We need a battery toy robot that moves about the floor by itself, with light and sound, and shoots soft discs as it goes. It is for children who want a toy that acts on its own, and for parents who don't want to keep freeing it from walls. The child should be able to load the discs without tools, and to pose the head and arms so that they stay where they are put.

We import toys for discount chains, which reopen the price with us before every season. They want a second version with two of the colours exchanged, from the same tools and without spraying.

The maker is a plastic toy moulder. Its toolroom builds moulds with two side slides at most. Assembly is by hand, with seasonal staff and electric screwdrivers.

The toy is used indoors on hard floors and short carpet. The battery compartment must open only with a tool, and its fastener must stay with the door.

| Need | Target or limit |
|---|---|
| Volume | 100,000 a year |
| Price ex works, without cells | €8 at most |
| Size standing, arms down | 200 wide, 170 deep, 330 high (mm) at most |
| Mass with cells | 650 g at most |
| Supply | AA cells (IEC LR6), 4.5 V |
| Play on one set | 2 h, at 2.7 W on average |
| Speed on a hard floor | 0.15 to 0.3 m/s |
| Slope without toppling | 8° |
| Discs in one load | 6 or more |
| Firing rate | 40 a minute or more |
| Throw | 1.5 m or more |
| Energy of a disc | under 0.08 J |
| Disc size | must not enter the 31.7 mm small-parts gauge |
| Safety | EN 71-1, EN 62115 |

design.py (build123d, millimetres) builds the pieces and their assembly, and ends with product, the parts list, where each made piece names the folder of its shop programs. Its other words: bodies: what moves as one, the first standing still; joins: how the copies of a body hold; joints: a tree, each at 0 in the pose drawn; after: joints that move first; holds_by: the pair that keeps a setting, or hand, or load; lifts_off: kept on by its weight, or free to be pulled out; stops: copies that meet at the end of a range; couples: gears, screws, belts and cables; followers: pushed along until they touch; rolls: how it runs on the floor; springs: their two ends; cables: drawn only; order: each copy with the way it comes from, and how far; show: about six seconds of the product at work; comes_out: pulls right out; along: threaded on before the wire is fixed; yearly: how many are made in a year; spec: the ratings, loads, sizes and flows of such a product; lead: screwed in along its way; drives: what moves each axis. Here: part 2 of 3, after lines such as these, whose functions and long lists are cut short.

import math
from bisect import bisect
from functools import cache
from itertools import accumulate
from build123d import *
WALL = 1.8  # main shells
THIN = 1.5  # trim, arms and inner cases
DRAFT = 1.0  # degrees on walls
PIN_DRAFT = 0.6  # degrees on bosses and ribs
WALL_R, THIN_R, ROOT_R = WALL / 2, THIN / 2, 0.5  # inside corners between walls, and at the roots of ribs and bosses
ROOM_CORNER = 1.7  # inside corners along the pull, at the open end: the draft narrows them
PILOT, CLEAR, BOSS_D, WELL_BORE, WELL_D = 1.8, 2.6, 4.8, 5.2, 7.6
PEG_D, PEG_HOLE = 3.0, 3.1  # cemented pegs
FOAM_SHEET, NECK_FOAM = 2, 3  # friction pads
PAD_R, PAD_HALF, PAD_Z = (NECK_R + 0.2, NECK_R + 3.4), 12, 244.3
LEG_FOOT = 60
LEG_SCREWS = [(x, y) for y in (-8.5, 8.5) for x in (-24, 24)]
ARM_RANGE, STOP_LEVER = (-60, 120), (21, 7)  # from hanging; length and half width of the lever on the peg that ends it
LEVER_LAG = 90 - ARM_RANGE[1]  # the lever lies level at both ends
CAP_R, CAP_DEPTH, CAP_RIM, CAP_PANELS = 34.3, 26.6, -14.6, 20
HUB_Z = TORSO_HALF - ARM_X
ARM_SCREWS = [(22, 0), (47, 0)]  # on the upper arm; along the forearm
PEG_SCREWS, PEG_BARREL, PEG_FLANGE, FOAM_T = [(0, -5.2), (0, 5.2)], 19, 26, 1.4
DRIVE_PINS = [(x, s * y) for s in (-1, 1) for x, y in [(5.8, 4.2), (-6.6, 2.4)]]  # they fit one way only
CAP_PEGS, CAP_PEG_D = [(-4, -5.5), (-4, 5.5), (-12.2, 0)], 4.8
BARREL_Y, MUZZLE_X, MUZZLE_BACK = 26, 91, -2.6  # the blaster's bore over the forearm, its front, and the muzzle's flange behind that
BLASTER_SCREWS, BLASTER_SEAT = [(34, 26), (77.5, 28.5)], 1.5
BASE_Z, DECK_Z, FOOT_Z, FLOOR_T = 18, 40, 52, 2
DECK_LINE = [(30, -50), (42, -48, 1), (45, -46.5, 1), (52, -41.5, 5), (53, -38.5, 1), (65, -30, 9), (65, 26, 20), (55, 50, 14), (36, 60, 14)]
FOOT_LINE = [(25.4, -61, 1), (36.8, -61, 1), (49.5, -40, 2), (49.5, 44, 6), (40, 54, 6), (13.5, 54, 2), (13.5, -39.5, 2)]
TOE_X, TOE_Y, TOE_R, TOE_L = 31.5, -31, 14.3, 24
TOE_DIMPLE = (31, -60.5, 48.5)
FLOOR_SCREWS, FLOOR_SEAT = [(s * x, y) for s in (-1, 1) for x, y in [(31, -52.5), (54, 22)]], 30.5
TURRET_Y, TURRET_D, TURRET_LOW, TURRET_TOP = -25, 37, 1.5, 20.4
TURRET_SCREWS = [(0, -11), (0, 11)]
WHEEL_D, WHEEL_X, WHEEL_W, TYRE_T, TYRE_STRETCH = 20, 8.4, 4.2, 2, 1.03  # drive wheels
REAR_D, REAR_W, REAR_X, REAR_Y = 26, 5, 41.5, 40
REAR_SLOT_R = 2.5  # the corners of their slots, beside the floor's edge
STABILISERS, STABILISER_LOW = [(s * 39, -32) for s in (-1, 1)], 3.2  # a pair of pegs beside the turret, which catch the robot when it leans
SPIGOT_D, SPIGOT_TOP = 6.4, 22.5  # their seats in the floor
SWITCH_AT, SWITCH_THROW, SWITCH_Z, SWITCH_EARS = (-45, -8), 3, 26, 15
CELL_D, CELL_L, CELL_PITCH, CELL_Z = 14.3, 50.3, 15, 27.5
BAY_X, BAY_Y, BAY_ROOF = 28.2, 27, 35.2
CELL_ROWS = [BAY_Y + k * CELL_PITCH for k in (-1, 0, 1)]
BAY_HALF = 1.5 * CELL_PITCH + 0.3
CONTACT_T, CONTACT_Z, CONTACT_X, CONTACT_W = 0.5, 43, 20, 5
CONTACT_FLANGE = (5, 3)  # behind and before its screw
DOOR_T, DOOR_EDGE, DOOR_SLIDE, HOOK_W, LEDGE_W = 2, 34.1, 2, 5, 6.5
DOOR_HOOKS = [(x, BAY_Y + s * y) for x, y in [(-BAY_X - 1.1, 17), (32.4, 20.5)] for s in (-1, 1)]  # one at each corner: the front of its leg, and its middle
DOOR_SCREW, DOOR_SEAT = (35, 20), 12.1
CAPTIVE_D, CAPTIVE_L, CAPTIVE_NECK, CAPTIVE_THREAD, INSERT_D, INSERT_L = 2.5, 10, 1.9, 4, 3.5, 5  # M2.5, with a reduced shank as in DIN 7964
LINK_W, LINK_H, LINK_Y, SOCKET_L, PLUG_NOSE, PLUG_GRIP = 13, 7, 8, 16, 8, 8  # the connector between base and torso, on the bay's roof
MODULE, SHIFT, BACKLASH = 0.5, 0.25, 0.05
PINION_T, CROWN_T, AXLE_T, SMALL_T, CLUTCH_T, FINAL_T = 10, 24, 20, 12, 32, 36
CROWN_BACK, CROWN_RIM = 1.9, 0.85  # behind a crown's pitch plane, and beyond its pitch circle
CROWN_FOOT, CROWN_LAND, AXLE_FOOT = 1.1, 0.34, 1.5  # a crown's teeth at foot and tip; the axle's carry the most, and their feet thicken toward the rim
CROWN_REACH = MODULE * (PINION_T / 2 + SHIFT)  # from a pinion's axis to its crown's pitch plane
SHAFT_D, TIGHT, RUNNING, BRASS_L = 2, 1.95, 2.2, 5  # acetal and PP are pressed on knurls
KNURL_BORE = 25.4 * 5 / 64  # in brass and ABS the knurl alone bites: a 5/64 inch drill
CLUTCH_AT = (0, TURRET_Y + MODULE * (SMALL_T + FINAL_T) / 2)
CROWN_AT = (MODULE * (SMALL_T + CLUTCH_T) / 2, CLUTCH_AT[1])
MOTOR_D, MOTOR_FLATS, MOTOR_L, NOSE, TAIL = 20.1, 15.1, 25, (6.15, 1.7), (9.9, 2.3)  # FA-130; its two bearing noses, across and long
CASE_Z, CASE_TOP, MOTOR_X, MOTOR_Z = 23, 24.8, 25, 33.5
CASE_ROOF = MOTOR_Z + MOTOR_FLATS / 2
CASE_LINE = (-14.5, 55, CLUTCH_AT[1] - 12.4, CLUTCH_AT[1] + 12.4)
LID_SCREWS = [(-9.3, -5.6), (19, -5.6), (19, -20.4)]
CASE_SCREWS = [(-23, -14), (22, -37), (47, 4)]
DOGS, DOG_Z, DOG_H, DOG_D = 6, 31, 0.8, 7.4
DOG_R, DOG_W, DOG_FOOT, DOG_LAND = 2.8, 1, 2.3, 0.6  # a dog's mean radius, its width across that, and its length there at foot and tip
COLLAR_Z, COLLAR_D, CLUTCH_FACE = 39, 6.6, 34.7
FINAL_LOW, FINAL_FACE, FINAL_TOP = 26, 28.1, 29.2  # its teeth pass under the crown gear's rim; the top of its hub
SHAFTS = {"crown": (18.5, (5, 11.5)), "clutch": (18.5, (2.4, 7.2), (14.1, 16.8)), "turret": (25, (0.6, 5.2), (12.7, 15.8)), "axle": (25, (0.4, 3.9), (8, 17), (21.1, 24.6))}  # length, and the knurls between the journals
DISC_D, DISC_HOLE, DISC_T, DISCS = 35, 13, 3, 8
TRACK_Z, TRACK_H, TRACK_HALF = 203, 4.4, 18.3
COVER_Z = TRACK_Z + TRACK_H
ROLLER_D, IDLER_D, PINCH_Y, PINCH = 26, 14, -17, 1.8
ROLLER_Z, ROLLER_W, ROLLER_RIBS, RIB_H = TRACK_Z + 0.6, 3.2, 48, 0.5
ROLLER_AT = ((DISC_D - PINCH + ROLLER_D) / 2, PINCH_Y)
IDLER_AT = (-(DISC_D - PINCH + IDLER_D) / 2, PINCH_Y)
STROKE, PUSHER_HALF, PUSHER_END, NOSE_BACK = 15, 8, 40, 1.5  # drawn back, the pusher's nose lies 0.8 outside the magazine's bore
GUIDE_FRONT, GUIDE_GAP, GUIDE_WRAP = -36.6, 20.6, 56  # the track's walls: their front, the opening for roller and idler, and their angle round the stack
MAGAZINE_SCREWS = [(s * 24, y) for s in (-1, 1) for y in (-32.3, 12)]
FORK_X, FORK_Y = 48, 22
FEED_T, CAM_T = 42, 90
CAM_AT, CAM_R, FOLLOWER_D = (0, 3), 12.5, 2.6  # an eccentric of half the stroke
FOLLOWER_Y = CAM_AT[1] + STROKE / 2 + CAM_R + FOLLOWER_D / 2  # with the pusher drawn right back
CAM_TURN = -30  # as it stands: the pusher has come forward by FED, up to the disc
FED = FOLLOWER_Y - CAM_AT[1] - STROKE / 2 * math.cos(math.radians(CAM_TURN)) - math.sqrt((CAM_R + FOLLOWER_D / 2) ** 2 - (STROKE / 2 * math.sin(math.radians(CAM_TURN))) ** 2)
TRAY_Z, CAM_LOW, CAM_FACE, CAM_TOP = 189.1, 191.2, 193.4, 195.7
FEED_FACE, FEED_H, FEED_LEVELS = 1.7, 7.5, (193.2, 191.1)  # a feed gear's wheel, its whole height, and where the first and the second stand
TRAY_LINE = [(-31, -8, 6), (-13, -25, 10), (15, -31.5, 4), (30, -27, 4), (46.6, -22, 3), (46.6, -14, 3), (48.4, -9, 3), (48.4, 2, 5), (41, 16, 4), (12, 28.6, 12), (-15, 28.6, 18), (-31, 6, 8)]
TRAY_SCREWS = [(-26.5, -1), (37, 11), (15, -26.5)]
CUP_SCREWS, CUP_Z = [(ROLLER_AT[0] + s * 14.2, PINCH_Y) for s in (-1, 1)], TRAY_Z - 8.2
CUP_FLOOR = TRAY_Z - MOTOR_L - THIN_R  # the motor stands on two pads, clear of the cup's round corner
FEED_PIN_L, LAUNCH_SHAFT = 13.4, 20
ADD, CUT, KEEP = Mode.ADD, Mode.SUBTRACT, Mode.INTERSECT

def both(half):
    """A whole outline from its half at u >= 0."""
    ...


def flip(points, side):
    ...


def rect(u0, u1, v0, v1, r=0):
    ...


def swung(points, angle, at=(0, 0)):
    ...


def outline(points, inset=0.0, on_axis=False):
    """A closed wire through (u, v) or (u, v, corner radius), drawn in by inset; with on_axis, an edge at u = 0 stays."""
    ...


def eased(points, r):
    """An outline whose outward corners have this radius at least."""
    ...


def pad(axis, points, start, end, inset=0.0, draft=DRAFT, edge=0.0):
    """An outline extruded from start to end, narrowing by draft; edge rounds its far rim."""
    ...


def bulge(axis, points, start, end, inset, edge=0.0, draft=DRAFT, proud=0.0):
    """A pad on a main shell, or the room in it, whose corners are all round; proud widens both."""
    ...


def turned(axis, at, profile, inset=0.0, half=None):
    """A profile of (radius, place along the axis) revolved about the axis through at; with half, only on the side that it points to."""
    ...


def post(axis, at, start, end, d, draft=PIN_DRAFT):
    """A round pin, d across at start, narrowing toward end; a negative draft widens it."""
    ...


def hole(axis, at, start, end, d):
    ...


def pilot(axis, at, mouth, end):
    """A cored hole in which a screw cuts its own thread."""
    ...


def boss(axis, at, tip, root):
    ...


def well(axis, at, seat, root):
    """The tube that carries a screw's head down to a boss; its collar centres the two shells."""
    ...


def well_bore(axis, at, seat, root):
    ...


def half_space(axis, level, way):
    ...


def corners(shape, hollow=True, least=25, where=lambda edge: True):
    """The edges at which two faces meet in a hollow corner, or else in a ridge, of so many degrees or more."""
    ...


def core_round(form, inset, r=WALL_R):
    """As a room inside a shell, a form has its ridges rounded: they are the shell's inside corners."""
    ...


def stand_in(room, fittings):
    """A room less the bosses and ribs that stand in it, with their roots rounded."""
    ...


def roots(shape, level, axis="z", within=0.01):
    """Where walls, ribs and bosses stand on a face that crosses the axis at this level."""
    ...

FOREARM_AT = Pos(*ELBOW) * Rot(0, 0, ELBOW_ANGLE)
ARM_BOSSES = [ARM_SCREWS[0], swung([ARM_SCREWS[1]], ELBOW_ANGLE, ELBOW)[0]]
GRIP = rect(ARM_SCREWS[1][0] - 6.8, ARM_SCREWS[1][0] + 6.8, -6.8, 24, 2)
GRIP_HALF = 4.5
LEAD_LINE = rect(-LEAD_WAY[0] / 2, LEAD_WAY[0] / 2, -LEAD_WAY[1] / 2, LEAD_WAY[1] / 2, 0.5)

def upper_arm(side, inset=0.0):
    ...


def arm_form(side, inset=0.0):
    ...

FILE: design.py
def arm_half(side, gripping):
    feet = [boss("z", at, 0, 20) if side > 0 else well("z", at, 0, -20) for at in ARM_BOSSES]
    with BuildPart() as room:
        add(arm_form(side, THIN))
        add(feet, mode=CUT)
        add([post("z", at, 1, 20, CAP_PEG_D + 2.6, -PIN_DRAFT) for at in CAP_PEGS] if side > 0 else [boss("z", at, HUB_Z + 7.5, -20) for at in swung(PEG_SCREWS, LEVER_LAG)], mode=CUT)
    with BuildPart() as half:
        add(arm_form(side))
        if side > 0:  # three ribs under the cap's edge
            add([pad("z", rect(x - 0.7, x + 0.7, -w, w), 7, 17) & upper_arm(1, -0.5) for x, w in [(9.5, 9), (12, 11), (14.5, 13)]])
        add(room.part, mode=CUT)
        if side > 0:
            add([pilot("z", at, -1, 11.5) for at in ARM_BOSSES] + [post("z", at, 0, 20, CAP_PEG_D + 0.5) for at in CAP_PEGS], mode=CUT)
        else:
            add([f & half_space("z", 0, 1) for f in feet])
            add([well_bore("z", at, 0, -20) for at in ARM_BOSSES], mode=CUT)
            add([pilot("z", at, HUB_Z + 8, -20) for at in swung(PEG_SCREWS, LEVER_LAG)] + [pad("z", swung(LEAD_LINE, LEVER_LAG), HUB_Z + 2, -20, draft=0)], mode=CUT)
            add([hole("z", at, HUB_Z + 2, -20, PEG_D + 0.2) for at in swung(DRIVE_PINS, LEVER_LAG)], mode=CUT)
        if gripping:
            add(pad("z", rect(GRIP[0][0] - 0.2, GRIP[1][0] + 0.2, 7, 20), 0, side * (GRIP_HALF + 0.1)).moved(FOREARM_AT), mode=CUT)
    return half.solid()


@cache
def make_right_arm_outer():
    return arm_half(1, True)


@cache
def make_right_arm_inner():
    return arm_half(-1, True)


@cache
def make_left_arm_outer():
    return mirror(arm_half(1, False), Plane.XY).solid()


@cache
def make_left_arm_inner():
    return mirror(arm_half(-1, False), Plane.XY).solid()


def cap_form(inset=0.0):
    r, depth = CAP_R - inset, CAP_DEPTH + 2 - inset
    with BuildPart() as form:
        with BuildSketch(Plane.XZ):
            with Locations((0, CAP_RIM - 2)):
                Ellipse(r, depth)
            with Locations((0, CAP_RIM)):
                Rectangle(50, CAP_DEPTH - inset - 0.03, align=Align.MIN, mode=KEEP)
        revolve(axis=Axis.Z)
    return form.solid()


def cap_notch(room=0.3):
    """Room for the upper arm, open toward the torso; its edges lean 4 degrees, as the mould's halves shut along them."""
    arm = upper_arm(1, -room)
    mouth = arm.faces().sort_by(Axis.Z)[0].outer_wire()
    return [arm, Solid.make_loft([mouth, mouth.scale(1.07, about=(12, 0, 0)).moved(Pos(0, 0, -20))], ruled=True)]


@cache
def make_shoulder_cap():
    with BuildPart() as band:  # a ring of raised panels beside the torso
        add(cap_form(-0.5) & hole("z", (0, 0), CAP_RIM - 1, CAP_RIM + 9.5, 80))
        add([pad("z", swung(rect(25, 40, -0.5, 0.5), 360 * (k + 0.5) / CAP_PANELS), CAP_RIM - 1, CAP_RIM + 11, draft=-PIN_DRAFT) for k in range(CAP_PANELS)], mode=CUT)
    with BuildPart() as cap:
        add(cap_form())
        add(band.part)
        add(cap_form(WALL), mode=CUT)
        for room in cap_notch():
            add(room, mode=CUT)
        add([(post("z", at, 2, 20, CAP_PEG_D, -PIN_DRAFT) - post("z", at, 1, 20, CAP_PEG_D / 2)) & cap_form(THIN / 2) for at in CAP_PEGS])
    return cap.solid()


PEG_LENGTH = WALL + FOAM_T  # from the arm's hub to the flange
PEG_END = PEG_LENGTH + 2.4


@cache
def make_shoulder_peg():
    r, flange = PEG_BARREL / 2, PEG_FLANGE / 2
    with BuildPart() as peg:
        add(turned("z", (0, 0), [(0, 0), (r - 0.4, 0), (r - 0.05, 0.4), (r, PEG_LENGTH), (flange, PEG_LENGTH), (flange, PEG_END), (r - 1.3, PEG_END), (r - 1.5, WALL), (0, WALL)]))
        add(pad("z", rect(r, STOP_LEVER[0], -STOP_LEVER[1], STOP_LEVER[1]), PEG_LENGTH, PEG_END, draft=0))
        add([hole("z", at, 1, -THIN - 0.3, PEG_D) for at in DRIVE_PINS])
        add([hole("z", at, -1, 3, CLEAR) for at in PEG_SCREWS] + [pad("z", LEAD_LINE, -1, 3, draft=0)], mode=CUT)
    return peg.solid()


def ring(outer, inner, height):
    with BuildPart() as piece:
        with BuildSketch():
            Circle(outer / 2)
            Circle(inner / 2, mode=CUT)
        extrude(amount=height)
    return piece.solid()


@cache
def make_friction_washer():  # 2 mm foam, squeezed between peg and torso
    return ring(PEG_FLANGE, PEG_BARREL + 0.2, FOAM_SHEET)


@cache
def make_neck_pad():  # foam that the helmet rubs on, and that lifts it against the lugs
    with BuildPart() as piece:
        add(ring(2 * PAD_R[1], 2 * PAD_R[0], NECK_FOAM))
        add(pad("z", rect(-PAD_HALF, PAD_HALF, 0, 40), -1, 4, draft=0), mode=KEEP)
    return piece.solid()


# ======== Blaster, along the forearm: x from the elbow, y up
@cache
def blaster_form(side, inset=0.0):
    with BuildPart() as form:
        add(turned("x", (BARREL_Y, 0), [(0, 80), (6.6, 80), (6.6, MUZZLE_X - 3.2), (5.7, MUZZLE_X - 3), (5.7, MUZZLE_X - 0.2, 0.6), (0, MUZZLE_X)] if not inset else [(0, 78), (5.9, 78), (5.9, MUZZLE_X), (0, MUZZLE_X)], inset, (0, 0, side)))
        for points, high, edge in [([(28, 17, 2), (63, 17, 2), (66, 33, 2), (28, 34, 2)], 8.2, 1.4),  # body
                                   ([(21.5, 21, 1), (33, 21, 1), (33, 37, 1), (26, 37, 1), (24.5, 40.5, 1), (19.5, 40.5, 1)], 6, 0.6),  # rear sight
                                   (rect(28, 37, 27, 37.8, 2.5), 8.8, 1.6),  # breech
                                   ([(60, 19, 1), (85.5, 19, 1), (85.5, 33, 1), (80.5, 33.4, 1), (79.5, 36, 1), (75.5, 36, 1), (74.5, 33, 1), (60, 32.5, 1)], 6.4, 0.6),  # nose
                                   (GRIP, GRIP_HALF, 0)]:
            add(pad("z", points, 0, side * (high - inset), inset, edge=edge - inset))
        add(turned("z", (65, BARREL_Y), [(0, -side * 2), (8.65, -side * 2), (8.4, side * 8.4, 2), (5, side * 10.6, 3), (0, side * 10.9)], inset) & half_space("z", 0, side))  # drum
    return form.solid()


def blaster_half(side):
    feet = [boss("z", at, BLASTER_SEAT, -12) if side < 0 else well("z", at, BLASTER_SEAT, 12) for at in BLASTER_SCREWS]
    with BuildPart() as room:
        add(blaster_form(side, 1.3))
        add([pad("z", rect(MUZZLE_X - 3, MUZZLE_X, BARREL_Y + s * 3.9, BARREL_Y + s * 6), 0, side * 6, draft=0) for s in (-1, 1)], mode=CUT)  # for the muzzle's flats
        add([pad("z", rect(MUZZLE_X + MUZZLE_BACK - 1.3, MUZZLE_X + MUZZLE_BACK - 0.15, BARREL_Y + s * 2.3, BARREL_Y + s * 6.2), 0, side * 6, draft=-PIN_DRAFT) for s in (-1, 1)], mode=CUT)  # behind its flange
        add(feet, mode=CUT)
    with BuildPart() as half:
        add(blaster_form(side))
        add([pad("z", rail, 0, side * 2.4) for rail in (rect(36, 62, 32.8, 35.8), rect(68, 75.6, 32.2, 34.2))])  # top rails
        add(pad("z", rect(19.9, 24.2, 39.2, 40.3, 0.3), side * 5, side * 7, draft=3))  # lip of the rear sight
        add([post("z", (x, 21.6), side * 6, side * 7.3, 2.8, 10) for x in (76, 82.5)])  # studs on the nose
        add([pad("z", rect(x, x + 2, 21, 30.5, 0.8), side * 7.8, side * 9, draft=5) for x in (41, 45, 49, 53)])  # side ribs
        add(room.part, mode=CUT)
        if side > 0:
            add([well_bore("z", at, BLASTER_SEAT, 12) for at in BLASTER_SCREWS], mode=CUT)
        else:
            add([f & half_space("z", 0, 1) for f in feet])
            add([pilot("z", at, 2, -5.3) for at in BLASTER_SCREWS], mode=CUT)
        add([hole("z", ARM_SCREWS[1], -10, 10, WELL_D + 0.3 if side < 0 else BOSS_D + 0.3), hole("x", (BARREL_Y, 0), MUZZLE_X - 3, MUZZLE_X + 1, 7.7), hole("x", (6, 0), 38, 43, 3)], mode=CUT)
    return half.solid()


@cache
def make_blaster_outer():
    return blaster_half(1)


@cache
def make_blaster_inner():
    return blaster_half(-1)


@cache
def make_muzzle():
    with BuildPart() as muzzle:
        add(turned("z", (0, 0), [(1.55, MUZZLE_BACK), (4.4, MUZZLE_BACK), (4.4, -1.4), (3.8, -1.4), (3.7, 3.5), (3.3, 3.7), (3.25, 6), (2.9, 6.2), (2.8, 8.6, 0.8), (0, 8.6), (0, 7), (1.45, 7), (1.55, 2)]))
        add([pad("z", flip(rect(3.85, 5, -5, 5), s), -3, -1.4, draft=0) for s in (-1, 1)], mode=CUT)  # flats that clock it
        add(pad("z", rect(-5, 5, 3.9, 5), -3, -1.4, draft=0), mode=CUT)  # and one for what remains of the gate
    return muzzle.solid()


# ======== Base
@cache
def base_form(inset=0.0):
    low = BASE_Z - bool(inset)
    with BuildPart() as form:
        add(bulge("z", both(DECK_LINE), low, DECK_Z, inset, 1.2))
        saddle = pad("x", [(-31.5, 30), (-31, 45), (-24, 47.5), (-13.5, LEG_FOOT), (26, LEG_FOOT), (30, 50), (53, 48), (54, 30)], -25, 25, inset, 0)  # between the feet
        add(core_round(saddle & pad("z", rect(-21, 21, -40, 60), 29, 62, inset), inset))
        for hand in (-1, 1):
            add(bulge("z", flip(FOOT_LINE, hand), low, FOOT_Z, inset, 1.2))
            add(bulge("z", flip([(42, -28.5, 1), (57.5, -28.5, 2), (61.4, -18, 6), (60, 4, 5), (42, 8, 1)], hand), 34, 46.5, inset, 1, 3))  # step beside the foot
            add(bulge("z", flip([(11.5, -22, 3), (17, -30.4, 3), (45, -30.4, 3), (51.4, -20, 4), (51.4, 18, 5), (45, 26, 5), (11.5, 26, 3)], hand), 36, LEG_FOOT, inset, 1.5, 6, 0.6))  # ankle
            add(bulge("z", flip([(42, -27.6, 3), (52, -27.6, 3), (56, -20, 4), (55.6, -3, 4), (42, 0, 3)], hand), 35, 57, inset, 1.5, 6, 0.6))  # its outer guard
            arch = pad("y", flip([(15.6, 45), (47.4, 45), (46, 59.5, 1), (41.5, 67, 1), (21.5, 67, 1), (17, 59.5, 1)], hand), -35, -10, inset, 0)  # behind the toe dome
            add(core_round(arch & pad("z", rect(-60, 60, TOE_Y + 0.4, -17), 44, 70, inset), inset))
            if not inset:
                add(pad("x", [(-30.5, 43), (-30, 50), (-22, 54), (-20, 43)], hand * 8.4, hand * 11.2, draft=0))
        if not inset:
            fillet(corners(form.solid()), ROOT_R)
    return form.solid()


TOE_PEG = (0, -9)
FLOOR_GATE_Y = -4  # the rim is relieved for what remains of the floor's gate


@cache
def make_base_top():
    room = stand_in(base_form(WALL), [boss("z", at, FLOOR_SEAT, 55) for at in FLOOR_SCREWS])
    with BuildPart() as shell:
        add(base_form())
        add([turned("y", (s * TOE_DIMPLE[0], TOE_DIMPLE[2]), [(0, TOE_DIMPLE[1] + 0.2), (0.6, TOE_DIMPLE[1] + 0.2), (2, TOE_DIMPLE[1] - 0.5), (0, TOE_DIMPLE[1] - 0.5)]) for s in (-1, 1)], mode=CUT)  # shallow enough to strip from the mould
        add(room, mode=CUT)
        add([pilot("z", at, FLOOR_SEAT - 1, FOOT_Z - 4 if at[1] < 0 else DECK_Z - 2) for at in FLOOR_SCREWS], mode=CUT)
        add([hole("z", at, 56, 62, CLEAR) for at in LEG_SCREWS] + [pad("z", rect(-LINK_W / 2 - 2, LINK_W / 2 + 2, -LINK_H / 2 - 2, LINK_H / 2 + 2, 2), 56, 62, draft=0)], mode=CUT)  # the harness comes down between the legs, plug first
        add([hole("z", (s * TOE_X, TOE_Y + TOE_PEG[1]), 48, 54, PEG_HOLE) for s in (-1, 1)], mode=CUT)
        add(pad("z", rect(60, 63.7, FLOOR_GATE_Y - 4, FLOOR_GATE_Y + 4), BASE_Z - 1, FLOOR_TOP + 0.5), mode=CUT)
    return shell.solid()


def toe_form(inset=0.0):
    with BuildPart() as form:
        with BuildSketch():
            with Locations((0, -1)):
                Ellipse(TOE_R - inset, TOE_L - 1 - inset)
            Rectangle(40, 80, align=(Align.MIN, Align.CENTER), mode=KEEP)
        revolve(axis=Axis.Y)
        add(pad("z", rect(-20, 20, -40, 0), 0, 20, inset), mode=KEEP)
    return form.solid()


@cache
def make_toe_dome():
    with BuildPart() as dome:
        add(toe_form())
        add(toe_form(THIN), mode=CUT)
        add(post("z", TOE_PEG, -2.4, 20, PEG_D - 0.05, -PIN_DRAFT) & (toe_form(THIN / 2) + hole("z", TOE_PEG, -3, 1, 5)))
    return dome.solid()


DOOR_LINE = rect(-BAY_X - 1, DOOR_EDGE, BAY_Y - BAY_HALF - 2.4, BAY_Y + BAY_HALF + 2.4, 1.5)
BAY_RIBS, BAY_TOP = [BAY_Y - CELL_PITCH / 2, BAY_Y + CELL_PITCH / 2], BAY_ROOF + THIN
# Contacts: the end of the bay, and the rows that each one touches
CONTACTS = [(-1, CELL_ROWS[:1]), (1, CELL_ROWS[:2]), (-1, CELL_ROWS[1:]), (1, CELL_ROWS[2:])]
CONTACT_SCREWS = [(end * CONTACT_X, sum(rows) / len(rows)) for end, rows in CONTACTS]
SWITCH_SCREWS = [(SWITCH_AT[0], SWITCH_AT[1] + s * SWITCH_EARS / 2) for s in (-1, 1)]
FLOOR_TOP = BASE_Z + FLOOR_T
EAR_GAP, EAR_T = REAR_W / 2 + 0.4, 2.2


def bay_form(inset=0.0):
    return pad("z", rect(-BAY_X - THIN, BAY_X + THIN, BAY_Y - BAY_HALF - THIN, BAY_Y + BAY_HALF + THIN, 2.8), BASE_Z + 0.5 - bool(inset), BAY_ROOF + THIN - inset, inset, PIN_DRAFT, THIN_R + THIN - inset)


def wheel_pin_hole(hand):
    return hole("x", (REAR_Y, REAR_D / 2), hand * (REAR_X - 6), hand * (REAR_X + 8), KNURL_BORE)


def hook_windows():
    """In the floor; the first two also notch the bay's end wall."""
    return [pad("z", rect(x - 0.5, x + (1.6 if x < 0 else 1.7 + DOOR_SLIDE), y - HOOK_W / 2 - 0.4, y + HOOK_W / 2 + 0.4), BASE_Z - 1, FLOOR_TOP + 2, draft=PIN_DRAFT) for x, y in DOOR_HOOKS]


@cache
def make_base_floor():
    rim = WALL + 0.25
    with BuildPart() as floor:
        add([pad("z", eased(line, ROOM_CORNER + WALL), BASE_Z, FLOOR_TOP, rim) for line in (both(DECK_LINE), FOOT_LINE, flip(FOOT_LINE, -1))])
        add(bay_form())
        add([post("z", at, FLOOR_SEAT + 1, BASE_Z + 1, WELL_D, -PIN_DRAFT) for at in FLOOR_SCREWS] + [post("z", at, BASE_Z + 1, SPIGOT_TOP, SPIGOT_D + 2 * WALL, DRAFT) for at in STABILISERS])
        add([post("z", at, CONTACT_Z, BAY_ROOF + 0.5, BOSS_D, -1.5) for at in CONTACT_SCREWS] + [post("z", DOOR_SCREW, BASE_Z + INSERT_L + 2, BASE_Z + 1, 2 * INSERT_D, -DRAFT)])
        fillet(roots(floor.solid(), FLOOR_TOP), THIN_R)
        add(pad("z", rect(-LINK_W / 2 - 1.25, LINK_W / 2 + 1.25, LINK_Y - 1.25, LINK_Y + SOCKET_L - 2, 0.6), BAY_TOP - 0.5, BAY_TOP + 4.5, draft=PIN_DRAFT))  # cradle for the socket
        add([post("z", at, SWITCH_Z, BASE_Z + 1, BOSS_D, -1.5) for at in SWITCH_SCREWS])
        fillet(roots(floor.solid(), BAY_TOP) + roots(floor.solid(), FLOOR_TOP), ROOT_R)
        add([pad("z", rect(-LINK_W / 2 - 0.05, LINK_W / 2 + 0.05, front, LINK_Y + SOCKET_L), low, BAY_TOP + 5, draft=-PIN_DRAFT) for front, low in ((LINK_Y - 0.05, BAY_TOP), (LINK_Y - 2, BAY_TOP + 2))], mode=CUT)
        for hand in (-1, 1):  # ears for the rear wheels' pins
            add([pad("z", flip(rect(REAR_X + s * EAR_GAP, REAR_X + s * (EAR_GAP + EAR_T), REAR_Y - 4, REAR_Y + 4), hand), BASE_Z + 1, REAR_D / 2 - 3.2, draft=PIN_DRAFT) for s in (-1, 1)])
            add(pad("z", flip(rect(REAR_X - EAR_GAP, REAR_X + EAR_GAP, REAR_Y - 13, REAR_Y + 13, REAR_SLOT_R), hand), BASE_Z, FLOOR_TOP + 0.5, draft=0), mode=CUT)
            add(wheel_pin_hole(hand), mode=CUT)
        add([bay_form(THIN), *(post("z", at, SPIGOT_TOP + 1, BASE_Z - 1, SPIGOT_D + 0.16) for at in STABILISERS)], mode=CUT)
        add([pad("z", rect(-18, 18, y - 0.6, y + 0.6, 0.4), BAY_ROOF + 0.5, BAY_ROOF - 3.5, draft=PIN_DRAFT) for y in BAY_RIBS])  # ribs between the cells
        fillet(roots(floor.solid(), BAY_ROOF), ROOT_R)
        add([well_bore("z", at, FLOOR_SEAT, BASE_Z - 1) for at in FLOOR_SCREWS], mode=CUT)
        add([hole("z", at, BASE_Z - 1, 45, PILOT) for at in SWITCH_SCREWS] + [hole("z", at, BAY_ROOF - 0.5, 45, PILOT) for at in CONTACT_SCREWS], mode=CUT)
        add([hole("z", at, BASE_Z - 1, FLOOR_TOP + 1, CLEAR) for at in CASE_SCREWS] + [hole("z", (0, TURRET_Y), BASE_Z - 1, FLOOR_TOP + 1, TURRET_D + 1.6)], mode=CUT)
        add([pad("z", flip(rect(24.4, BAY_X - 0.3, y - CONTACT_W / 2 - 0.4, y + CONTACT_W / 2 + 0.4), s), BAY_ROOF - 0.5, 40, draft=0) for s in (-1, 1) for y in CELL_ROWS], mode=CUT)  # the contacts' windows
        add([pad("z", rect(x - DOOR_SLIDE, x, y - LEDGE_W / 2, y + LEDGE_W / 2), FLOOR_TOP, FLOOR_TOP + THIN, draft=-DRAFT) - bay_form() for x, y in DOOR_HOOKS if x < 0], mode=CUT)  # level ledges for the hooks that pass the bay's end wall
        add([*hook_windows(), hole("z", DOOR_SCREW, BASE_Z - 1, BASE_Z + INSERT_L, INSERT_D), hole("z", DOOR_SCREW, BASE_Z, 30, CAPTIVE_D + 0.3)], mode=CUT)
        add(pad("z", rect(-3.6, 3.6, -3 - SWITCH_THROW / 2, 3 + SWITCH_THROW / 2), BASE_Z - 1, FLOOR_TOP + 1, draft=0).moved(Pos(*SWITCH_AT)), mode=CUT)  # longer than the switch's throw
    return floor.solid()


@cache
def make_stabiliser():
    tip, r = STABILISER_LOW, SPIGOT_D / 2
    with BuildPart() as peg:
        add(turned("z", (0, 0), [(0, tip), (2.8, tip, 2.6), (3.5, BASE_Z - THIN), (5, BASE_Z - THIN), (5, BASE_Z), (r, BASE_Z), (r - 0.05, SPIGOT_TOP), (1.8, SPIGOT_TOP), (1.4, tip + 2), (0, tip + 2)]))
    return peg.solid()


def under_hook(x, y, top):
    """The room under a hook's barb, which the mould's steel fills."""
    return pad("z", rect(x - 2.4, x, y - HOOK_W / 2 - 0.2, y + HOOK_W / 2 + 0.2), BASE_Z - DOOR_T - 1, top, draft=0)


@cache
def make_battery_door():
    """It slides under the floor's edges with four hooks, and the screw locks it there."""
    hook = [(-2.1, FLOOR_TOP + 0.1), (0, FLOOR_TOP + 0.1), (0, BASE_Z), (1.4, BASE_Z), (1.3, FLOOR_TOP + 1.5), (-2.1, FLOOR_TOP + 1.3)]
    with BuildPart() as door:
        add(pad("z", DOOR_LINE, BASE_Z, BASE_Z - DOOR_T, draft=3))
        add(post("z", DOOR_SCREW, BASE_Z, DOOR_SEAT, 7.4, 3))
        add([pad("z", rect(-20, 20, y - 0.6, y + 0.6), BASE_Z, CELL_Z - CELL_D / 2 - 0.1, draft=PIN_DRAFT) for y in CELL_ROWS])  # ribs that hold the cells up
        add([pad("z", rect(-25, 25, y - 0.65, y + 0.65), BASE_Z, BASE_Z + 4.5, draft=PIN_DRAFT) for y in (BAY_Y - BAY_HALF + 1, BAY_Y + BAY_HALF - 1)])  # lips that stiffen the long edges
        add([under_hook(x, y, FLOOR_TOP) for x, y in DOOR_HOOKS if x > 0], mode=CUT)
        add([pad("y", swung(hook, 0, (x, 0)), y - HOOK_W / 2, y + HOOK_W / 2, draft=0) for x, y in DOOR_HOOKS])
        add(post("z", DOOR_SCREW, DOOR_SEAT + THIN, BASE_Z + 1, CAPTIVE_D + 1, -DRAFT), mode=CUT)  # takes the thread when the screw is undone
        add(hole("z", DOOR_SCREW, DOOR_SEAT - 1, BASE_Z, CAPTIVE_NECK + 0.2), mode=CUT)  # smaller than the thread, which is turned through it once
    return door.solid()


# A contact's finger, from its flange: (flat length, bend in degrees) with the inner bend radius
CONTACT_R, FINGER_PATH = 1.5, [(5.2, 90), (9, 25), (3.7, -60), (1.6, 0)]
CONTACT_PRELOAD = 2.5  # degrees more at the first bend, so that the finger presses on the shortest cell too


def finger_line(offset):
    """The finger's section along its upper face (offset -CONTACT_T / 2) or lower (CONTACT_T / 2), from the screw outward."""
    at, heading, edges = Vector(0, 0, CONTACT_T / 2), 0.0, []
    way = lambda angle: Vector(math.cos(math.radians(angle)), 0, -math.sin(math.radians(angle)))
    for length, bend in FINGER_PATH:
        side = way(heading + 90) * offset
        edges.append(Edge.make_line(at + side, at + way(heading) * length + side))
        at += way(heading) * length
        if bend:
            hand, r = math.copysign(1, bend), CONTACT_R + CONTACT_T / 2
            centre = at + way(heading + 90) * r * hand
            edges.append(Edge.make_three_point_arc(*(centre - way(heading + 90 + bend * f) * (r * hand - offset) for f in (0, 0.5, 1))))
            heading += bend
            at = centre - way(heading + 90) * r * hand
    return Wire(edges)


def contact(rows):
    """A flange for the screw and the lead, with a sprung finger for each cell."""
    reach = (len(rows) - 1) * CELL_PITCH / 2 + CONTACT_W / 2
    upper, lower = finger_line(-CONTACT_T / 2), finger_line(CONTACT_T / 2)
    section = Face(Wire([*upper.edges(), Edge.make_line(upper @ 1, lower @ 1), *lower.edges(), Edge.make_line(lower @ 0, upper @ 0)]))
    with BuildPart() as piece:
        with BuildSketch():
            with Locations((-CONTACT_FLANGE[0], 0)):
                Rectangle(sum(CONTACT_FLANGE), 2 * reach, align=(Align.MIN, Align.CENTER))
        extrude(amount=CONTACT_T)
        add([Solid.extrude(section.moved(Pos(0, y - sum(rows) / len(rows) - CONTACT_W / 2)), (0, CONTACT_W, 0)) for y in rows])
        add(hole("z", (0, 0), -1, 1, CLEAR), mode=CUT)
    return piece.solid()


@cache
def make_end_contact():
    return contact(CELL_ROWS[:1])


@cache
def make_bridge_contact():
    return contact(CELL_ROWS[:2])


@cache
def make_switch_knob():
    with BuildPart() as knob:
        add(pad("z", rect(-3.3, 3.3, -2.6, 2.6, 1.2), FLOOR_TOP + 0.1, BASE_Z - 2, edge=0.7))
        add(pad("z", rect(-5, 5, -3, 3, 1), FLOOR_TOP + 0.1, FLOOR_TOP + 1.5))  # flange on the floor
        add(pad("z", rect(-2.8, 2.8, -2.8, 2.8, 1), FLOOR_TOP + 1, SWITCH_Z - 0.4))  # collar under the switch
        add(pad("z", rect(-1.53, 1.53, -1.53, 1.53), SWITCH_Z, BASE_Z + 0.5, draft=PIN_DRAFT), mode=CUT)
    return knob.solid()


@cache
def make_rear_wheel():
    r, w = REAR_D / 2, REAR_W / 2
    half = [(RUNNING / 2, w), (2.6, w), (2.8, 0.8), (r - 2, 0.8), (r - 1.9, w - 0.2), (r, w - 0.4, 1.2)]
    with BuildPart() as wheel:
        add(turned("z", (0, 0), half + [(p[0], -p[1], *p[2:]) for p in reversed(half)]))
    return wheel.solid()


PIN_L, PIN_HEAD = 2 * (EAR_GAP + EAR_T) + 0.4, (2, 1.2)


def headed_pin(length):
    """Knurled under its head."""
    with BuildPart() as pin:
        add(turned("z", (0, 0), [(0, -length), (0.75, -length), (SHAFT_D / 2, 0.4 - length), (SHAFT_D / 2, 0), (PIN_HEAD[0], 0), (*PIN_HEAD, 0.5), (0, PIN_HEAD[1])]))
    return pin.solid()


@cache
def make_wheel_pin():
    return headed_pin(PIN_L)


# ======== Bump-and-go drive
def gear(teeth, start, end, shift, turn=0.0):
    """Involute teeth, pressure angle 20; the first points along x."""
    pitch, pressure = MODULE * teeth / 2, math.radians(20)
    involute = lambda r: math.tan(a := math.acos(min(pitch * math.cos(pressure) / r, 1))) - a
    half = lambda r: (MODULE * (math.pi / 2 + 2 * shift * math.tan(pressure)) - BACKLASH) / (2 * pitch) + involute(pitch) - involute(r)
    root, tip = pitch - MODULE * (1.25 - shift), pitch + MODULE * (1 + shift)
    flank = [root, pitch + MODULE * shift / 2, tip]
    edges = []
    for k in range(teeth):
        at = lambda r, s, k=k: Vector(r, 0, start).rotate(Axis.Z, turn + 360 * k / teeth + s * math.degrees(half(r)))
        edges += [Edge.make_three_point_arc(*(at(r, -1) for r in flank)), Edge.make_line(at(tip, -1), at(tip, 1)),
                  Edge.make_three_point_arc(*(at(r, 1) for r in flank[::-1])), Edge.make_line(at(root, 1), at(root, -1, k + 1))]
    return Solid.extrude(Face(Wire(edges)), (0, 0, end - start))


def face_tooth(foot, tip, ends):
    """A tooth along x, between the heights of its foot and tip; ends: x, and its thickness there at foot and tip."""
    return Solid.make_loft([Wire.make_polygon([(x, -wide / 2, foot), (x, wide / 2, foot), (x, land / 2, tip), (x, -land / 2, tip)]) for x, wide, land in ends], ruled=True)


def crown(teeth, level, outer_foot=CROWN_FOOT):
    """A crown wheel whose teeth face up, with its pitch plane at level."""
    pitch = MODULE * teeth / 2
    tooth = face_tooth(level - 0.75, level + 0.42, [(pitch - 0.15, CROWN_FOOT, CROWN_LAND), (pitch + 0.8, outer_foot, CROWN_LAND)])
    with BuildPart() as wheel:
        add(hole("z", (0, 0), level - CROWN_BACK, level - 0.65, 2 * (pitch + CROWN_RIM)))
        add([tooth.rotate(Axis.Z, 360 * (k + 0.5) / teeth) for k in range(teeth)])
    return wheel.solid()


@cache
def make_motor_pinion():
    with BuildPart() as pinion:
        add(gear(PINION_T, 0, 4.5, SHIFT))
        add(hole("z", (0, 0), -1, 6, TIGHT), mode=CUT)
    return pinion.solid()


@cache
def make_brass_pinion():
    with BuildPart() as pinion:
        add(gear(PINION_T, 0, BRASS_L, SHIFT))
        add(hole("z", (0, 0), -1, 6, KNURL_BORE), mode=CUT)
    return pinion.solid()


HUB_LOW, HUB_HIGH = CASE_TOP + 0.8, CASE_ROOF - 0.5  # gears run between the case's bosses


@cache
def make_crown_gear():
    level = MOTOR_Z - CROWN_REACH
    with BuildPart() as wheel:
        add(crown(CROWN_T, level))
        add(gear(SMALL_T, level - 1, CLUTCH_FACE + 0.5, SHIFT, 180 / SMALL_T))
        add(post("z", (0, 0), level - 1.5, HUB_LOW, 4.4))
        add(hole("z", (0, 0), 20, 45, TIGHT), mode=CUT)
    return wheel.solid()

def dogs(turn, root, tip):
    """Ramped dogs, which ride over each other when wheels and turret are held. They taper toward the axis, so that their flanks bear on the whole width."""
    dog = face_tooth(root, tip, [(r, DOG_FOOT * r / DOG_R, DOG_LAND * r / DOG_R) for r in (DOG_R - DOG_W / 2, DOG_R + DOG_W / 2)])
    return [dog.rotate(Axis.Z, turn + 360 * k / DOGS) for k in range(DOGS)]


@cache
def make_clutch_pinion():
    with BuildPart() as pinion:
        add(gear(SMALL_T, HUB_LOW, DOG_Z - 1.5, SHIFT, 180 / SMALL_T))
        add(hole("z", (0, 0), DOG_Z - 1.5, DOG_Z, DOG_D))
        add(dogs(0, DOG_Z, DOG_Z + DOG_H))
        add(hole("z", (0, 0), 20, 45, TIGHT), mode=CUT)
    return pinion.solid()


@cache
def make_clutch_gear():
    with BuildPart() as wheel:
        add(gear(CLUTCH_T, DOG_Z + DOG_H + 0.3, CLUTCH_FACE, -SHIFT))
        add(hole("z", (0, 0), DOG_Z + DOG_H, CLUTCH_FACE - 1, DOG_D))
        add(dogs(180 / DOGS, DOG_Z + DOG_H, DOG_Z))
        add(hole("z", (0, 0), 20, 45, RUNNING), mode=CUT)
    return wheel.solid()


@cache
def make_clutch_collar():
    with BuildPart() as collar:
        add(turned("z", (0, 0), [(TIGHT / 2, COLLAR_Z - 1.6), (2.1, COLLAR_Z - 1.6), (2.2, COLLAR_Z), (COLLAR_D / 2, COLLAR_Z), (COLLAR_D / 2, HUB_HIGH), (TIGHT / 2, HUB_HIGH)]))
    return collar.solid()


# The dogs are greased with the gears. The clutch holds while the turret swings on its tyres, and slips before the motor stalls
CLUTCH_SPRING = dict(wire=0.35, outer=5.5, active_coils=4, free_length=11, fitted_length=round(COLLAR_Z - CLUTCH_FACE, 1))


@cache
def make_clutch_spring():
    return ring(CLUTCH_SPRING["outer"], CLUTCH_SPRING["outer"] - 2 * CLUTCH_SPRING["wire"], CLUTCH_SPRING["fitted_length"])


@cache
def make_final_gear():
    with BuildPart() as wheel:
        add(gear(FINAL_T, FINAL_LOW, FINAL_FACE, -SHIFT))
        add(hole("z", (0, 0), HUB_LOW + 0.1, FINAL_LOW + 1, 7.5))  # the turret hangs on this hub when the robot is lifted
        add(hole("z", (0, 0), FINAL_LOW + 1, FINAL_TOP, 5))
        add(hole("z", (0, 0), 20, 45, TIGHT), mode=CUT)
    return wheel.solid()


def shaft(name):
    length, r = SHAFTS[name][0], SHAFT_D / 2
    with BuildPart() as piece:
        add(turned("z", (0, 0), [(0, 0), (r - 0.2, 0), (r, 0.3), (r, length - 0.3), (r - 0.2, length), (0, length)]))
    return piece.solid()


@cache
def make_crown_shaft():
    return shaft("crown")


@cache
def make_clutch_shaft():
    return shaft("clutch")


@cache
def make_turret_shaft():
    return shaft("turret")


@cache
def make_drive_axle():
    return shaft("axle")


AXLE_Z, KEEPER_X = WHEEL_D / 2, (6.1, 7.7)


@cache
def make_axle_crown():
    """Along z from the turret's axis: its hub spaces it between the axle's bearings."""
    with BuildPart() as wheel:
        add(crown(AXLE_T, -CROWN_REACH, AXLE_FOOT))
        add([post("z", (0, 0), -4, end, 4.4) for end in (0.05 - KEEPER_X[0], KEEPER_X[0] - 0.35)])
        add(hole("z", (0, 0), -10, 10, TIGHT), mode=CUT)
    return wheel.solid()


@cache
def make_drive_wheel():
    r = (WHEEL_D / 2 - TYRE_T) * TYRE_STRETCH
    with BuildPart() as wheel:
        add(turned("z", (0, 0), [(TIGHT / 2, 0), (r + 1, 0), (r + 1, 0.9), (r + 0.04, 0.9), (r, WHEEL_W), (r - 1.3, WHEEL_W), (r - 1.4, 1.4), (2.5, 1.4), (2.4, WHEEL_W), (TIGHT / 2, WHEEL_W)]))
    return wheel.solid()


@cache
def make_drive_tyre():
    r, width = WHEEL_D / 2, WHEEL_W - 0.9
    with BuildPart() as tyre:
        add(turned("z", (0, 0), [(r - TYRE_T, 0), (r, 0, 0.6), (r, width, 0.6), (r - TYRE_T, width)]))
    return tyre.solid()


def keepers(start, end):
    return [pad("z", flip(rect(*KEEPER_X, -3.5, 3.5), s), start, end, draft=PIN_DRAFT) for s in (-1, 1)]


def turret_form(inset=0.0):
    r = TURRET_D / 2
    return turned("z", (0, 0), [(0, TURRET_LOW), (r - 0.25, TURRET_LOW, 1.2), (r, TURRET_TOP + inset), (0, TURRET_TOP + inset)], inset)


@cache
def make_turret():
    with BuildPart() as turret:
        add(turret_form())
        add(turret_form(THIN), mode=CUT)
        add(keepers(TURRET_LOW + 1, AXLE_Z) + [well("z", at, AXLE_Z, TURRET_LOW + 1) for at in TURRET_SCREWS])
        add([pad("z", flip(rect(WHEEL_X - 0.4, WHEEL_X + WHEEL_W + 0.4, -8.7, 8.7, 0.8), s), 1, TURRET_LOW + 2, draft=0) for s in (-1, 1)], mode=CUT)
        add([well_bore("z", at, AXLE_Z, 1) for at in TURRET_SCREWS] + [hole("x", (0, AXLE_Z), -9, 9, RUNNING)], mode=CUT)
    return turret.solid()


STEM_D, WASHER_Z = 5.1, 22


@cache
def make_turret_cover():
    r = TURRET_D / 2
    with BuildPart() as cover:
        add(turned("z", (0, 0), [(RUNNING / 2, 18.8), (2.5, 18.8), (2.6, TURRET_TOP), (r, TURRET_TOP), (r - 0.1, WASHER_Z), (STEM_D / 2, WASHER_Z), (STEM_D / 2 - 0.03, HUB_LOW - 0.4), (STEM_D / 2 - 0.3, HUB_LOW - 0.1), (RUNNING / 2, HUB_LOW - 0.1)]))
        add(keepers(TURRET_TOP + 0.5, AXLE_Z) + [boss("z", at, AXLE_Z, TURRET_TOP + 0.5) for at in TURRET_SCREWS])
        add([pilot("z", at, AXLE_Z - 1, TURRET_TOP) for at in TURRET_SCREWS] + [hole("x", (0, AXLE_Z), -9, 9, RUNNING)], mode=CUT)
        add([pad("z", flip(rect(WHEEL_X + 0.2, WHEEL_X + WHEEL_W + 0.8, -5.5, 5.5, 0.8), s), TURRET_TOP - 1, WASHER_Z + 1, draft=0) for s in (-1, 1)], mode=CUT)  # windows over the tyres, which are 20.5 across once they are stretched on
    return cover.solid()


def lid_form(inset=0.0):
    low = CASE_TOP - bool(inset)
    with BuildPart() as form:
        add(pad("z", rect(*CASE_LINE, 3), low, CASE_ROOF + THIN - inset, inset, edge=2 - inset))
        add(post("z", (0, TURRET_Y), low, 32 - inset, 23.4 - 2 * inset, DRAFT))
    return form.solid()


@cache
def make_gear_case():
    """The plate over the turret: it carries the turret's bearing, the gear shafts and the motor's saddles."""
    with BuildPart() as case:
        add(pad("z", [(-26.5, -9, 3), (-26.5, -24, 6), (-15, -46, 14), (16, -46, 10), (26, -39, 4), (30, -28, 3), (57.4, -28, 3), (57.4, 2, 2), (52, 2, 1), (50.5, 7.5, 2), (43.5, 7.5, 2), (42, 2, 1), (-17, 2, 3)], CASE_Z, CASE_TOP))
        add(pad("z", rect(*CASE_LINE, 3), CASE_TOP - 0.5, CASE_TOP + 1.2, -1.3) - lid_form(-0.1) - half_space("y", TURRET_Y + 3, -1))  # rim that locates the lid
        add([post("z", at, CASE_TOP - 0.5, HUB_LOW - play, d, 3) for at, d, play in [((0, TURRET_Y), 8.4, 0.2), (CLUTCH_AT, 5, 0.2), (CROWN_AT, 5, 0.05)]])  # the crown cannot sink out of mesh
        add([boss("z", at, CASE_ROOF, CASE_TOP - 0.5) for at in LID_SCREWS] + [post("z", at, FLOOR_TOP, 26.5, BOSS_D + 0.4, 0.5) for at in CASE_SCREWS])
        for x, d in [(MOTOR_X - 1.6, NOSE[0] + 0.15), (MOTOR_X + MOTOR_L + 0.2, TAIL[0] + 0.15)]:  # saddles for the motor's two noses
            add(pad("z", rect(x, x + 1.4, CROWN_AT[1] - 8, CROWN_AT[1] + 8), CASE_TOP - 0.5, MOTOR_Z, draft=PIN_DRAFT) - hole("x", (CROWN_AT[1], MOTOR_Z), x - 1, x + 3, d))
        add([pad("z", rect(x, x + 1.4, CROWN_AT[1] - 6, CROWN_AT[1] + 6), CASE_TOP - 0.5, MOTOR_Z - MOTOR_FLATS / 2) for x in (MOTOR_X + 4, MOTOR_X + 19)])  # ribs under its flat
        add([hole("z", (0, TURRET_Y), 20, 30, STEM_D + 0.2)] + [hole("z", at, 20, 30, RUNNING) for at in (CLUTCH_AT, CROWN_AT)], mode=CUT)
        add([pilot("z", at, CASE_ROOF + 1, CASE_TOP + 2) for at in LID_SCREWS] + [hole("z", at, 18, 30, PILOT) for at in CASE_SCREWS], mode=CUT)
    return case.solid()


@cache
def make_gear_lid():
    with BuildPart() as lid:
        add(lid_form())
        add(lid_form(THIN), mode=CUT)
        add([post("z", (0, TURRET_Y), FINAL_TOP + 0.2, CASE_ROOF + THIN, 5.2), post("z", CLUTCH_AT, CASE_ROOF + 0.5, HUB_HIGH + 0.2, 5), post("z", CROWN_AT, CASE_ROOF + 0.5, CLUTCH_FACE + 0.8, 4.8)])
        add(pad("z", rect(-2.7, 2.7, TURRET_Y + 0.5, TURRET_Y + 2.7), FINAL_TOP + 0.2, CASE_ROOF + 0.5, draft=-PIN_DRAFT))
        add([post("z", (0, TURRET_Y), FINAL_TOP - 1, 45, RUNNING - 0.03, -PIN_DRAFT), post("z", CROWN_AT, CASE_ROOF + 2, CLUTCH_FACE, RUNNING - 0.05, -PIN_DRAFT), hole("z", CLUTCH_AT, 38, 45, RUNNING)], mode=CUT)
        add([hole("z", at, 40, 45, CLEAR) for at in LID_SCREWS], mode=CUT)
        add(pad("z", rect(MOTOR_X + MOTOR_L + 0.2, MOTOR_X + MOTOR_L + 3, CROWN_AT[1] - 9, CROWN_AT[1] + 9, 1), CASE_ROOF - 0.5, 45, draft=0), mode=CUT)  # for the motor's leads
    return lid.solid()


# ======== Launcher
DECK_LOW, TRAY_TOP, TRAY_RIM = TRACK_Z - WALL, TRAY_Z + THIN, TRACK_Z - WALL - 0.7
PUSHER_LOW, PUSHER_BEVEL = TRACK_Z + 0.05, ROOT_R  # its lower edges clear the roots of its guides
PUSHER_TOP = TRACK_Z + DISC_T - 0.6  # passes under the second disc, even over a thin one
SPRING_ROOM = 10  # with the pusher drawn right back
# The spring feeds, with 1.8 to 0.7 N, and the cam draws the pusher back: a jammed disc loads no tooth
FEED_SPRING = dict(wire=0.3, outer=4.6, active_coils=14, free_length=35, fitted_length=round(SPRING_ROOM + FED, 1))
SPRING_Y, SPRING_Z = FOLLOWER_Y + FOLLOWER_D / 2 + 0.2, TRACK_Z - FEED_SPRING["outer"] / 2 - 0.2
TROUGH_HALF, TROUGH_LOW, TROUGH_WALL = FEED_SPRING["outer"] / 2 + 0.3, TRACK_Z - FEED_SPRING["outer"] - 0.4, 1.3
OVERRUN = 0.6  # of the pusher's slot, beyond both ends of the cam's lift
TROUGH = (FOLLOWER_Y - FOLLOWER_D / 2 - STROKE - OVERRUN, SPRING_Y + SPRING_ROOM)


def bearing_of(a, b):
    return math.degrees(math.atan2(b[1] - a[1], b[0] - a[0]))


def in_mesh(at, teeth, other, other_teeth, other_turn):
    """The turn at which a gear meshes with another."""
    line = bearing_of(at, other)
    return line - (180 - (line + 180 - other_turn) * other_teeth) % 360 / teeth


FEED_REACH, FEED_RATIO = MODULE * (PINION_T + FEED_T) / 2, FEED_T ** 2 * CAM_T / PINION_T ** 3
SECOND_AT = (CAM_AT[0] + MODULE * (PINION_T + CAM_T) / 2, CAM_AT[1])
FIRST_AT = swung([(FEED_REACH, 0)], bearing_of(ROLLER_AT, SECOND_AT) - math.degrees(math.acos(math.dist(ROLLER_AT, SECOND_AT) / 2 / FEED_REACH)), ROLLER_AT)[0]
SECOND_TURN = in_mesh(SECOND_AT, PINION_T, CAM_AT, CAM_T, CAM_TURN)
FIRST_TURN = in_mesh(FIRST_AT, PINION_T, SECOND_AT, FEED_T, SECOND_TURN)
PINION_TURN = in_mesh(ROLLER_AT, PINION_T, FIRST_AT, FEED_T, FIRST_TURN)
FEED_PINS = [FIRST_AT, SECOND_AT, CAM_AT]


def trough_form(inset):
    more = TROUGH_WALL - inset
    with BuildPart() as form:
        add(pad("z", rect(-TROUGH_HALF - more, TROUGH_HALF + more, TROUGH[0] - more - 0.1, TROUGH[1] + more + 0.03, 1.2 * more), TRACK_Z, TROUGH_LOW - more, draft=PIN_DRAFT, edge=more))
        if not more:  # inside, its end stays flat for the spring
            fillet(form.faces().sort_by(Axis.Z)[0].edges().filter_by(Axis.Y), THIN_R)
    return form.solid()


def guide_line(more):
    """A face of the track's rear wall: beside the disc, round the stack, and along the pusher."""
    r, x, wrap = TRACK_HALF + more, PUSHER_HALF + 0.25 + more, math.radians(GUIDE_WRAP)
    return [(r, PINCH_Y + GUIDE_GAP / 2, 0.6), (r, r * math.tan(wrap / 2), r), (x, (r - x * math.cos(wrap)) / math.sin(wrap), 0.8), (x, PUSHER_END - 1, 0.6)]


@cache
def make_launcher_deck():
    slot = FOLLOWER_D / 2 + 0.2
    walls = [guide_line(0) + guide_line(THIN)[::-1], rect(TRACK_HALF, TRACK_HALF + THIN, GUIDE_FRONT, PINCH_Y - GUIDE_GAP / 2, 0.6)]
    levels = [(z, (z - TRACK_Z) * math.tan(math.radians(PIN_DRAFT))) for z in (DECK_LOW + 1, COVER_Z)]
    guides = [Solid.make_loft([outline(flip(line, hand), lean).moved(Pos(0, 0, z)) for z, lean in levels], ruled=True) for line in walls for hand in (-1, 1)]
    with BuildPart() as keeps:  # they hold the three gears down; the second's is a half, beside the first's wheel
        add([post("z", at, top + 0.2, DECK_LOW + 0.5, BOSS_D, -PIN_DRAFT) for at, top in zip(FEED_PINS, (FEED_LEVELS[0] + FEED_H, FEED_LEVELS[1] + FEED_H, CAM_TOP))])
        add(pad("z", swung(rect(0, 4, -4, 4), bearing_of(SECOND_AT, FIRST_AT), SECOND_AT), 195, 205, draft=0), mode=CUT)
    with BuildPart() as deck:
        add(pad("z", both([(27, -37.4, 3), (FORK_X + 1, -FORK_Y - 2, 2), (FORK_X + 1, FORK_Y, 0.8), (22, FORK_Y, 3), (12, PUSHER_END, 2)]), DECK_LOW, TRACK_Z))
        add([pad("z", flip(rect(FORK_X - 2.5, FORK_X + 5, -40, -FORK_Y), s), 199, 205, draft=0) for s in (-1, 1)], mode=CUT)
        add([trough_form(0), *(boss("z", at, TRAY_TOP, DECK_LOW + 0.5) for at in TRAY_SCREWS)])
        fillet(roots(deck.solid(), DECK_LOW), THIN_R)
        add([*guides, keeps.part, *(boss("z", at, COVER_Z, DECK_LOW - 0.6) for at in MAGAZINE_SCREWS)])
        fillet(roots(deck.solid(), TRACK_Z), ROOT_R)
        add(pad("z", rect(-1, 1, CAM_AT[1], TROUGH[0]), DECK_LOW + 0.5, TROUGH_LOW - 1, draft=PIN_DRAFT))
        add([post("z", IDLER_AT, DECK_LOW + 1, COVER_Z, 3.8, 0.5), post("z", IDLER_AT, DECK_LOW + 1, TRACK_Z + 0.3, 6)])
        add(trough_form(TROUGH_WALL), mode=CUT)
        add(pad("z", rect(-slot, slot, TROUGH[0], FOLLOWER_Y + FOLLOWER_D / 2 + OVERRUN), 195, 200, draft=0), mode=CUT)  # guides the follower, close to the cam
        add([pilot("z", at, COVER_Z + 1, 195) for at in MAGAZINE_SCREWS] + [pilot("z", at, TRAY_TOP - 1, DECK_LOW) for at in TRAY_SCREWS], mode=CUT)
        add([hole("z", at, 195, TRACK_Z + 1, RUNNING + 0.1) for at in FEED_PINS] + [hole("z", ROLLER_AT, 199, 205, 4)], mode=CUT)
        add(pad("z", rect(-40, -35, -40, -27, 2), 199, 205, draft=0), mode=CUT)  # an open notch for the bezel lamps' leads
    return deck.solid()


def tray_form(inset=0.0):
    return pad("z", TRAY_LINE, TRAY_RIM + inset, TRAY_Z + inset, inset, PIN_DRAFT, THIN_R + THIN - inset)


@cache
def make_feed_tray():
    """It carries the launch motor and the pins of the feed gears, and keeps the leads from their teeth."""
    with BuildPart() as tray:
        add(tray_form())
        add([boss("z", at, CUP_Z, TRAY_TOP + THIN_R) for at in CUP_SCREWS])
        add(tray_form(THIN), mode=CUT)
        add(pad("z", rect(-TROUGH_HALF - 2, TROUGH_HALF + 2, 22, 35), TROUGH_LOW - TROUGH_WALL - 0.4, 205, draft=-PIN_DRAFT), mode=CUT)  # for the spring's trough
        add([post("z", at, TRAY_TOP - 0.5, level - 0.05, 5.4, 3) for at, level in zip(FEED_PINS, (*FEED_LEVELS, CAM_LOW))])
        fillet(roots(tray.solid(), TRAY_TOP), ROOT_R - 0.1)
        add(turned("z", CAM_AT, [(18, TRAY_TOP - 0.5), (19.4, TRAY_TOP - 0.5), (19.2, CAM_LOW - 0.3), (18.2, CAM_LOW - 0.3)]))  # a rail that keeps the cam wheel level
        add([hole("z", at, TRAY_Z - 1, 195, KNURL_BORE) for at in FEED_PINS] + [hole("z", at, TRAY_Z - 1, TRAY_TOP + 1, CLEAR) for at in TRAY_SCREWS], mode=CUT)
        add([pilot("z", at, CUP_Z - 1, TRAY_Z) for at in CUP_SCREWS] + [hole("z", ROLLER_AT, TRAY_Z - 1, TRAY_TOP + 1, NOSE[0] + 0.15)], mode=CUT)
    return tray.solid()


@cache
def make_feed_gear():
    with BuildPart() as wheel:
        add(gear(FEED_T, FEED_H - FEED_FACE, FEED_H, -SHIFT))
        add(gear(PINION_T, 0, FEED_H - FEED_FACE, SHIFT))
        add(turned("z", (0, 0), [(2.8, FEED_H - 0.4), (8.2, FEED_H - 0.4), (8.6, FEED_H + 0.1), (2.4, FEED_H + 0.1)]), mode=CUT)  # dished, for the gate
        add(hole("z", (0, 0), -1, FEED_H + 1, RUNNING), mode=CUT)
    return wheel.solid()


@cache
def make_feed_cam():
    with BuildPart() as wheel:
        add(gear(CAM_T, CAM_LOW, CAM_FACE, -SHIFT))
        add(hole("z", (0, STROKE / 2), CAM_FACE, CAM_TOP, 2 * CAM_R) - hole("z", (0, STROKE / 2), CAM_FACE, CAM_TOP, 2 * (CAM_R - THIN)))
        add(hole("z", (0, 0), CAM_FACE, CAM_TOP, BOSS_D))
        add(hole("z", (0, 0), CAM_LOW - 1, CAM_TOP + 1, RUNNING), mode=CUT)
    return wheel.solid()


@cache
def make_feed_pin():
    return headed_pin(FEED_PIN_L)


MAGAZINE_TOP = 247.6


@cache
def make_magazine():
    with BuildPart() as magazine:
        add(pad("z", both([(28, -36, 3), (35, -20, 4), (28, 16, 3), (14, 24, 3), (11, PUSHER_END - 0.5, 2)]), COVER_Z, COVER_Z + THIN))
        add(turned("z", (0, 0), [(0, COVER_Z + 1), (TRACK_HALF + 1.9, COVER_Z + 1), (TRACK_HALF + 1.55, MAGAZINE_TOP), (0, MAGAZINE_TOP)]))
        fillet(roots(magazine.solid(), COVER_Z + THIN), WALL_R)
        add([pad("z", rect(x - 0.7, x + 0.7, TRACK_HALF + 0.6, PUSHER_END - 1), COVER_Z + 0.5, PUSHER_TOP + 0.25) for x in (-6, 0, 6)])  # ribs that keep pusher and spring down
        add(post("z", (0, 0), COVER_Z - 1, MAGAZINE_TOP + 1, 2 * TRACK_HALF, -0.5), mode=CUT)
        add([hole("z", at, 200, 212, CLEAR) for at in MAGAZINE_SCREWS] + [hole("z", ROLLER_AT, 200, 212, 6.6)], mode=CUT)
    return magazine.solid()


def motor_outline(more):
    """The can of a 130 motor, round with two flats."""
    with BuildSketch() as sketch:
        Circle(MOTOR_D / 2 + more)
        Rectangle(30, MOTOR_FLATS + 2 * more, mode=KEEP)
    return sketch.face()


def cup_form(inset):
    with BuildPart() as form:
        extrude(motor_outline(0.25 + THIN - inset), amount=CUP_Z - CUP_FLOOR + THIN - inset, taper=PIN_DRAFT)
        fillet(form.faces().sort_by(Axis.Z)[-1].edges(), THIN_R + THIN - inset)
    return form.solid().moved(Pos(*ROLLER_AT, CUP_Z) * Rot(180, 0, 0))


@cache
def make_motor_cup():
    with BuildPart() as cup:
        add(cup_form(0))
        add(pad("z", rect(CUP_SCREWS[0][0] - 3.2, CUP_SCREWS[1][0] + 3.2, PINCH_Y - 3.4, PINCH_Y + 3.4, 3), CUP_Z, CUP_Z - WALL))
        add(cup_form(THIN), mode=CUT)
        add([post("z", (ROLLER_AT[0] + s * 7.2, PINCH_Y), CUP_FLOOR - 0.5, TRAY_Z - MOTOR_L, 3, 5) for s in (-1, 1)])
        add([hole("z", at, CUP_Z - WALL - 0.01, 200, CLEAR) for at in CUP_SCREWS] + [pad("z", rect(-5.2, 5.2, -5.2, 6.6, 2), TRAY_Z - MOTOR_L - 4, TRAY_Z - MOTOR_L + 2, draft=0).moved(Pos(*ROLLER_AT))], mode=CUT)
    return cup.solid()


@cache
def make_roller():
    """One moulding with no tyre: its ribs bite into the foam."""
    r, root = ROLLER_D / 2, ROLLER_D / 2 - RIB_H
    rim = [p for k in range(ROLLER_RIBS) for p in swung([(root, -0.55), (r, -0.2), (r, 0.2), (root, 0.55)], 360 * k / ROLLER_RIBS)]
    with BuildPart() as roller:
        add(pad("z", rim, 0, ROLLER_W, draft=0))
        add(post("z", (0, 0), 1.3, ROLLER_W + 1, 2 * (root - 1.2), -2), mode=CUT)
        add(post("z", (0, 0), 1, 6, 4.8, DRAFT))
        add(hole("z", (0, 0), -1, 7, TIGHT), mode=CUT)
    return roller.solid()
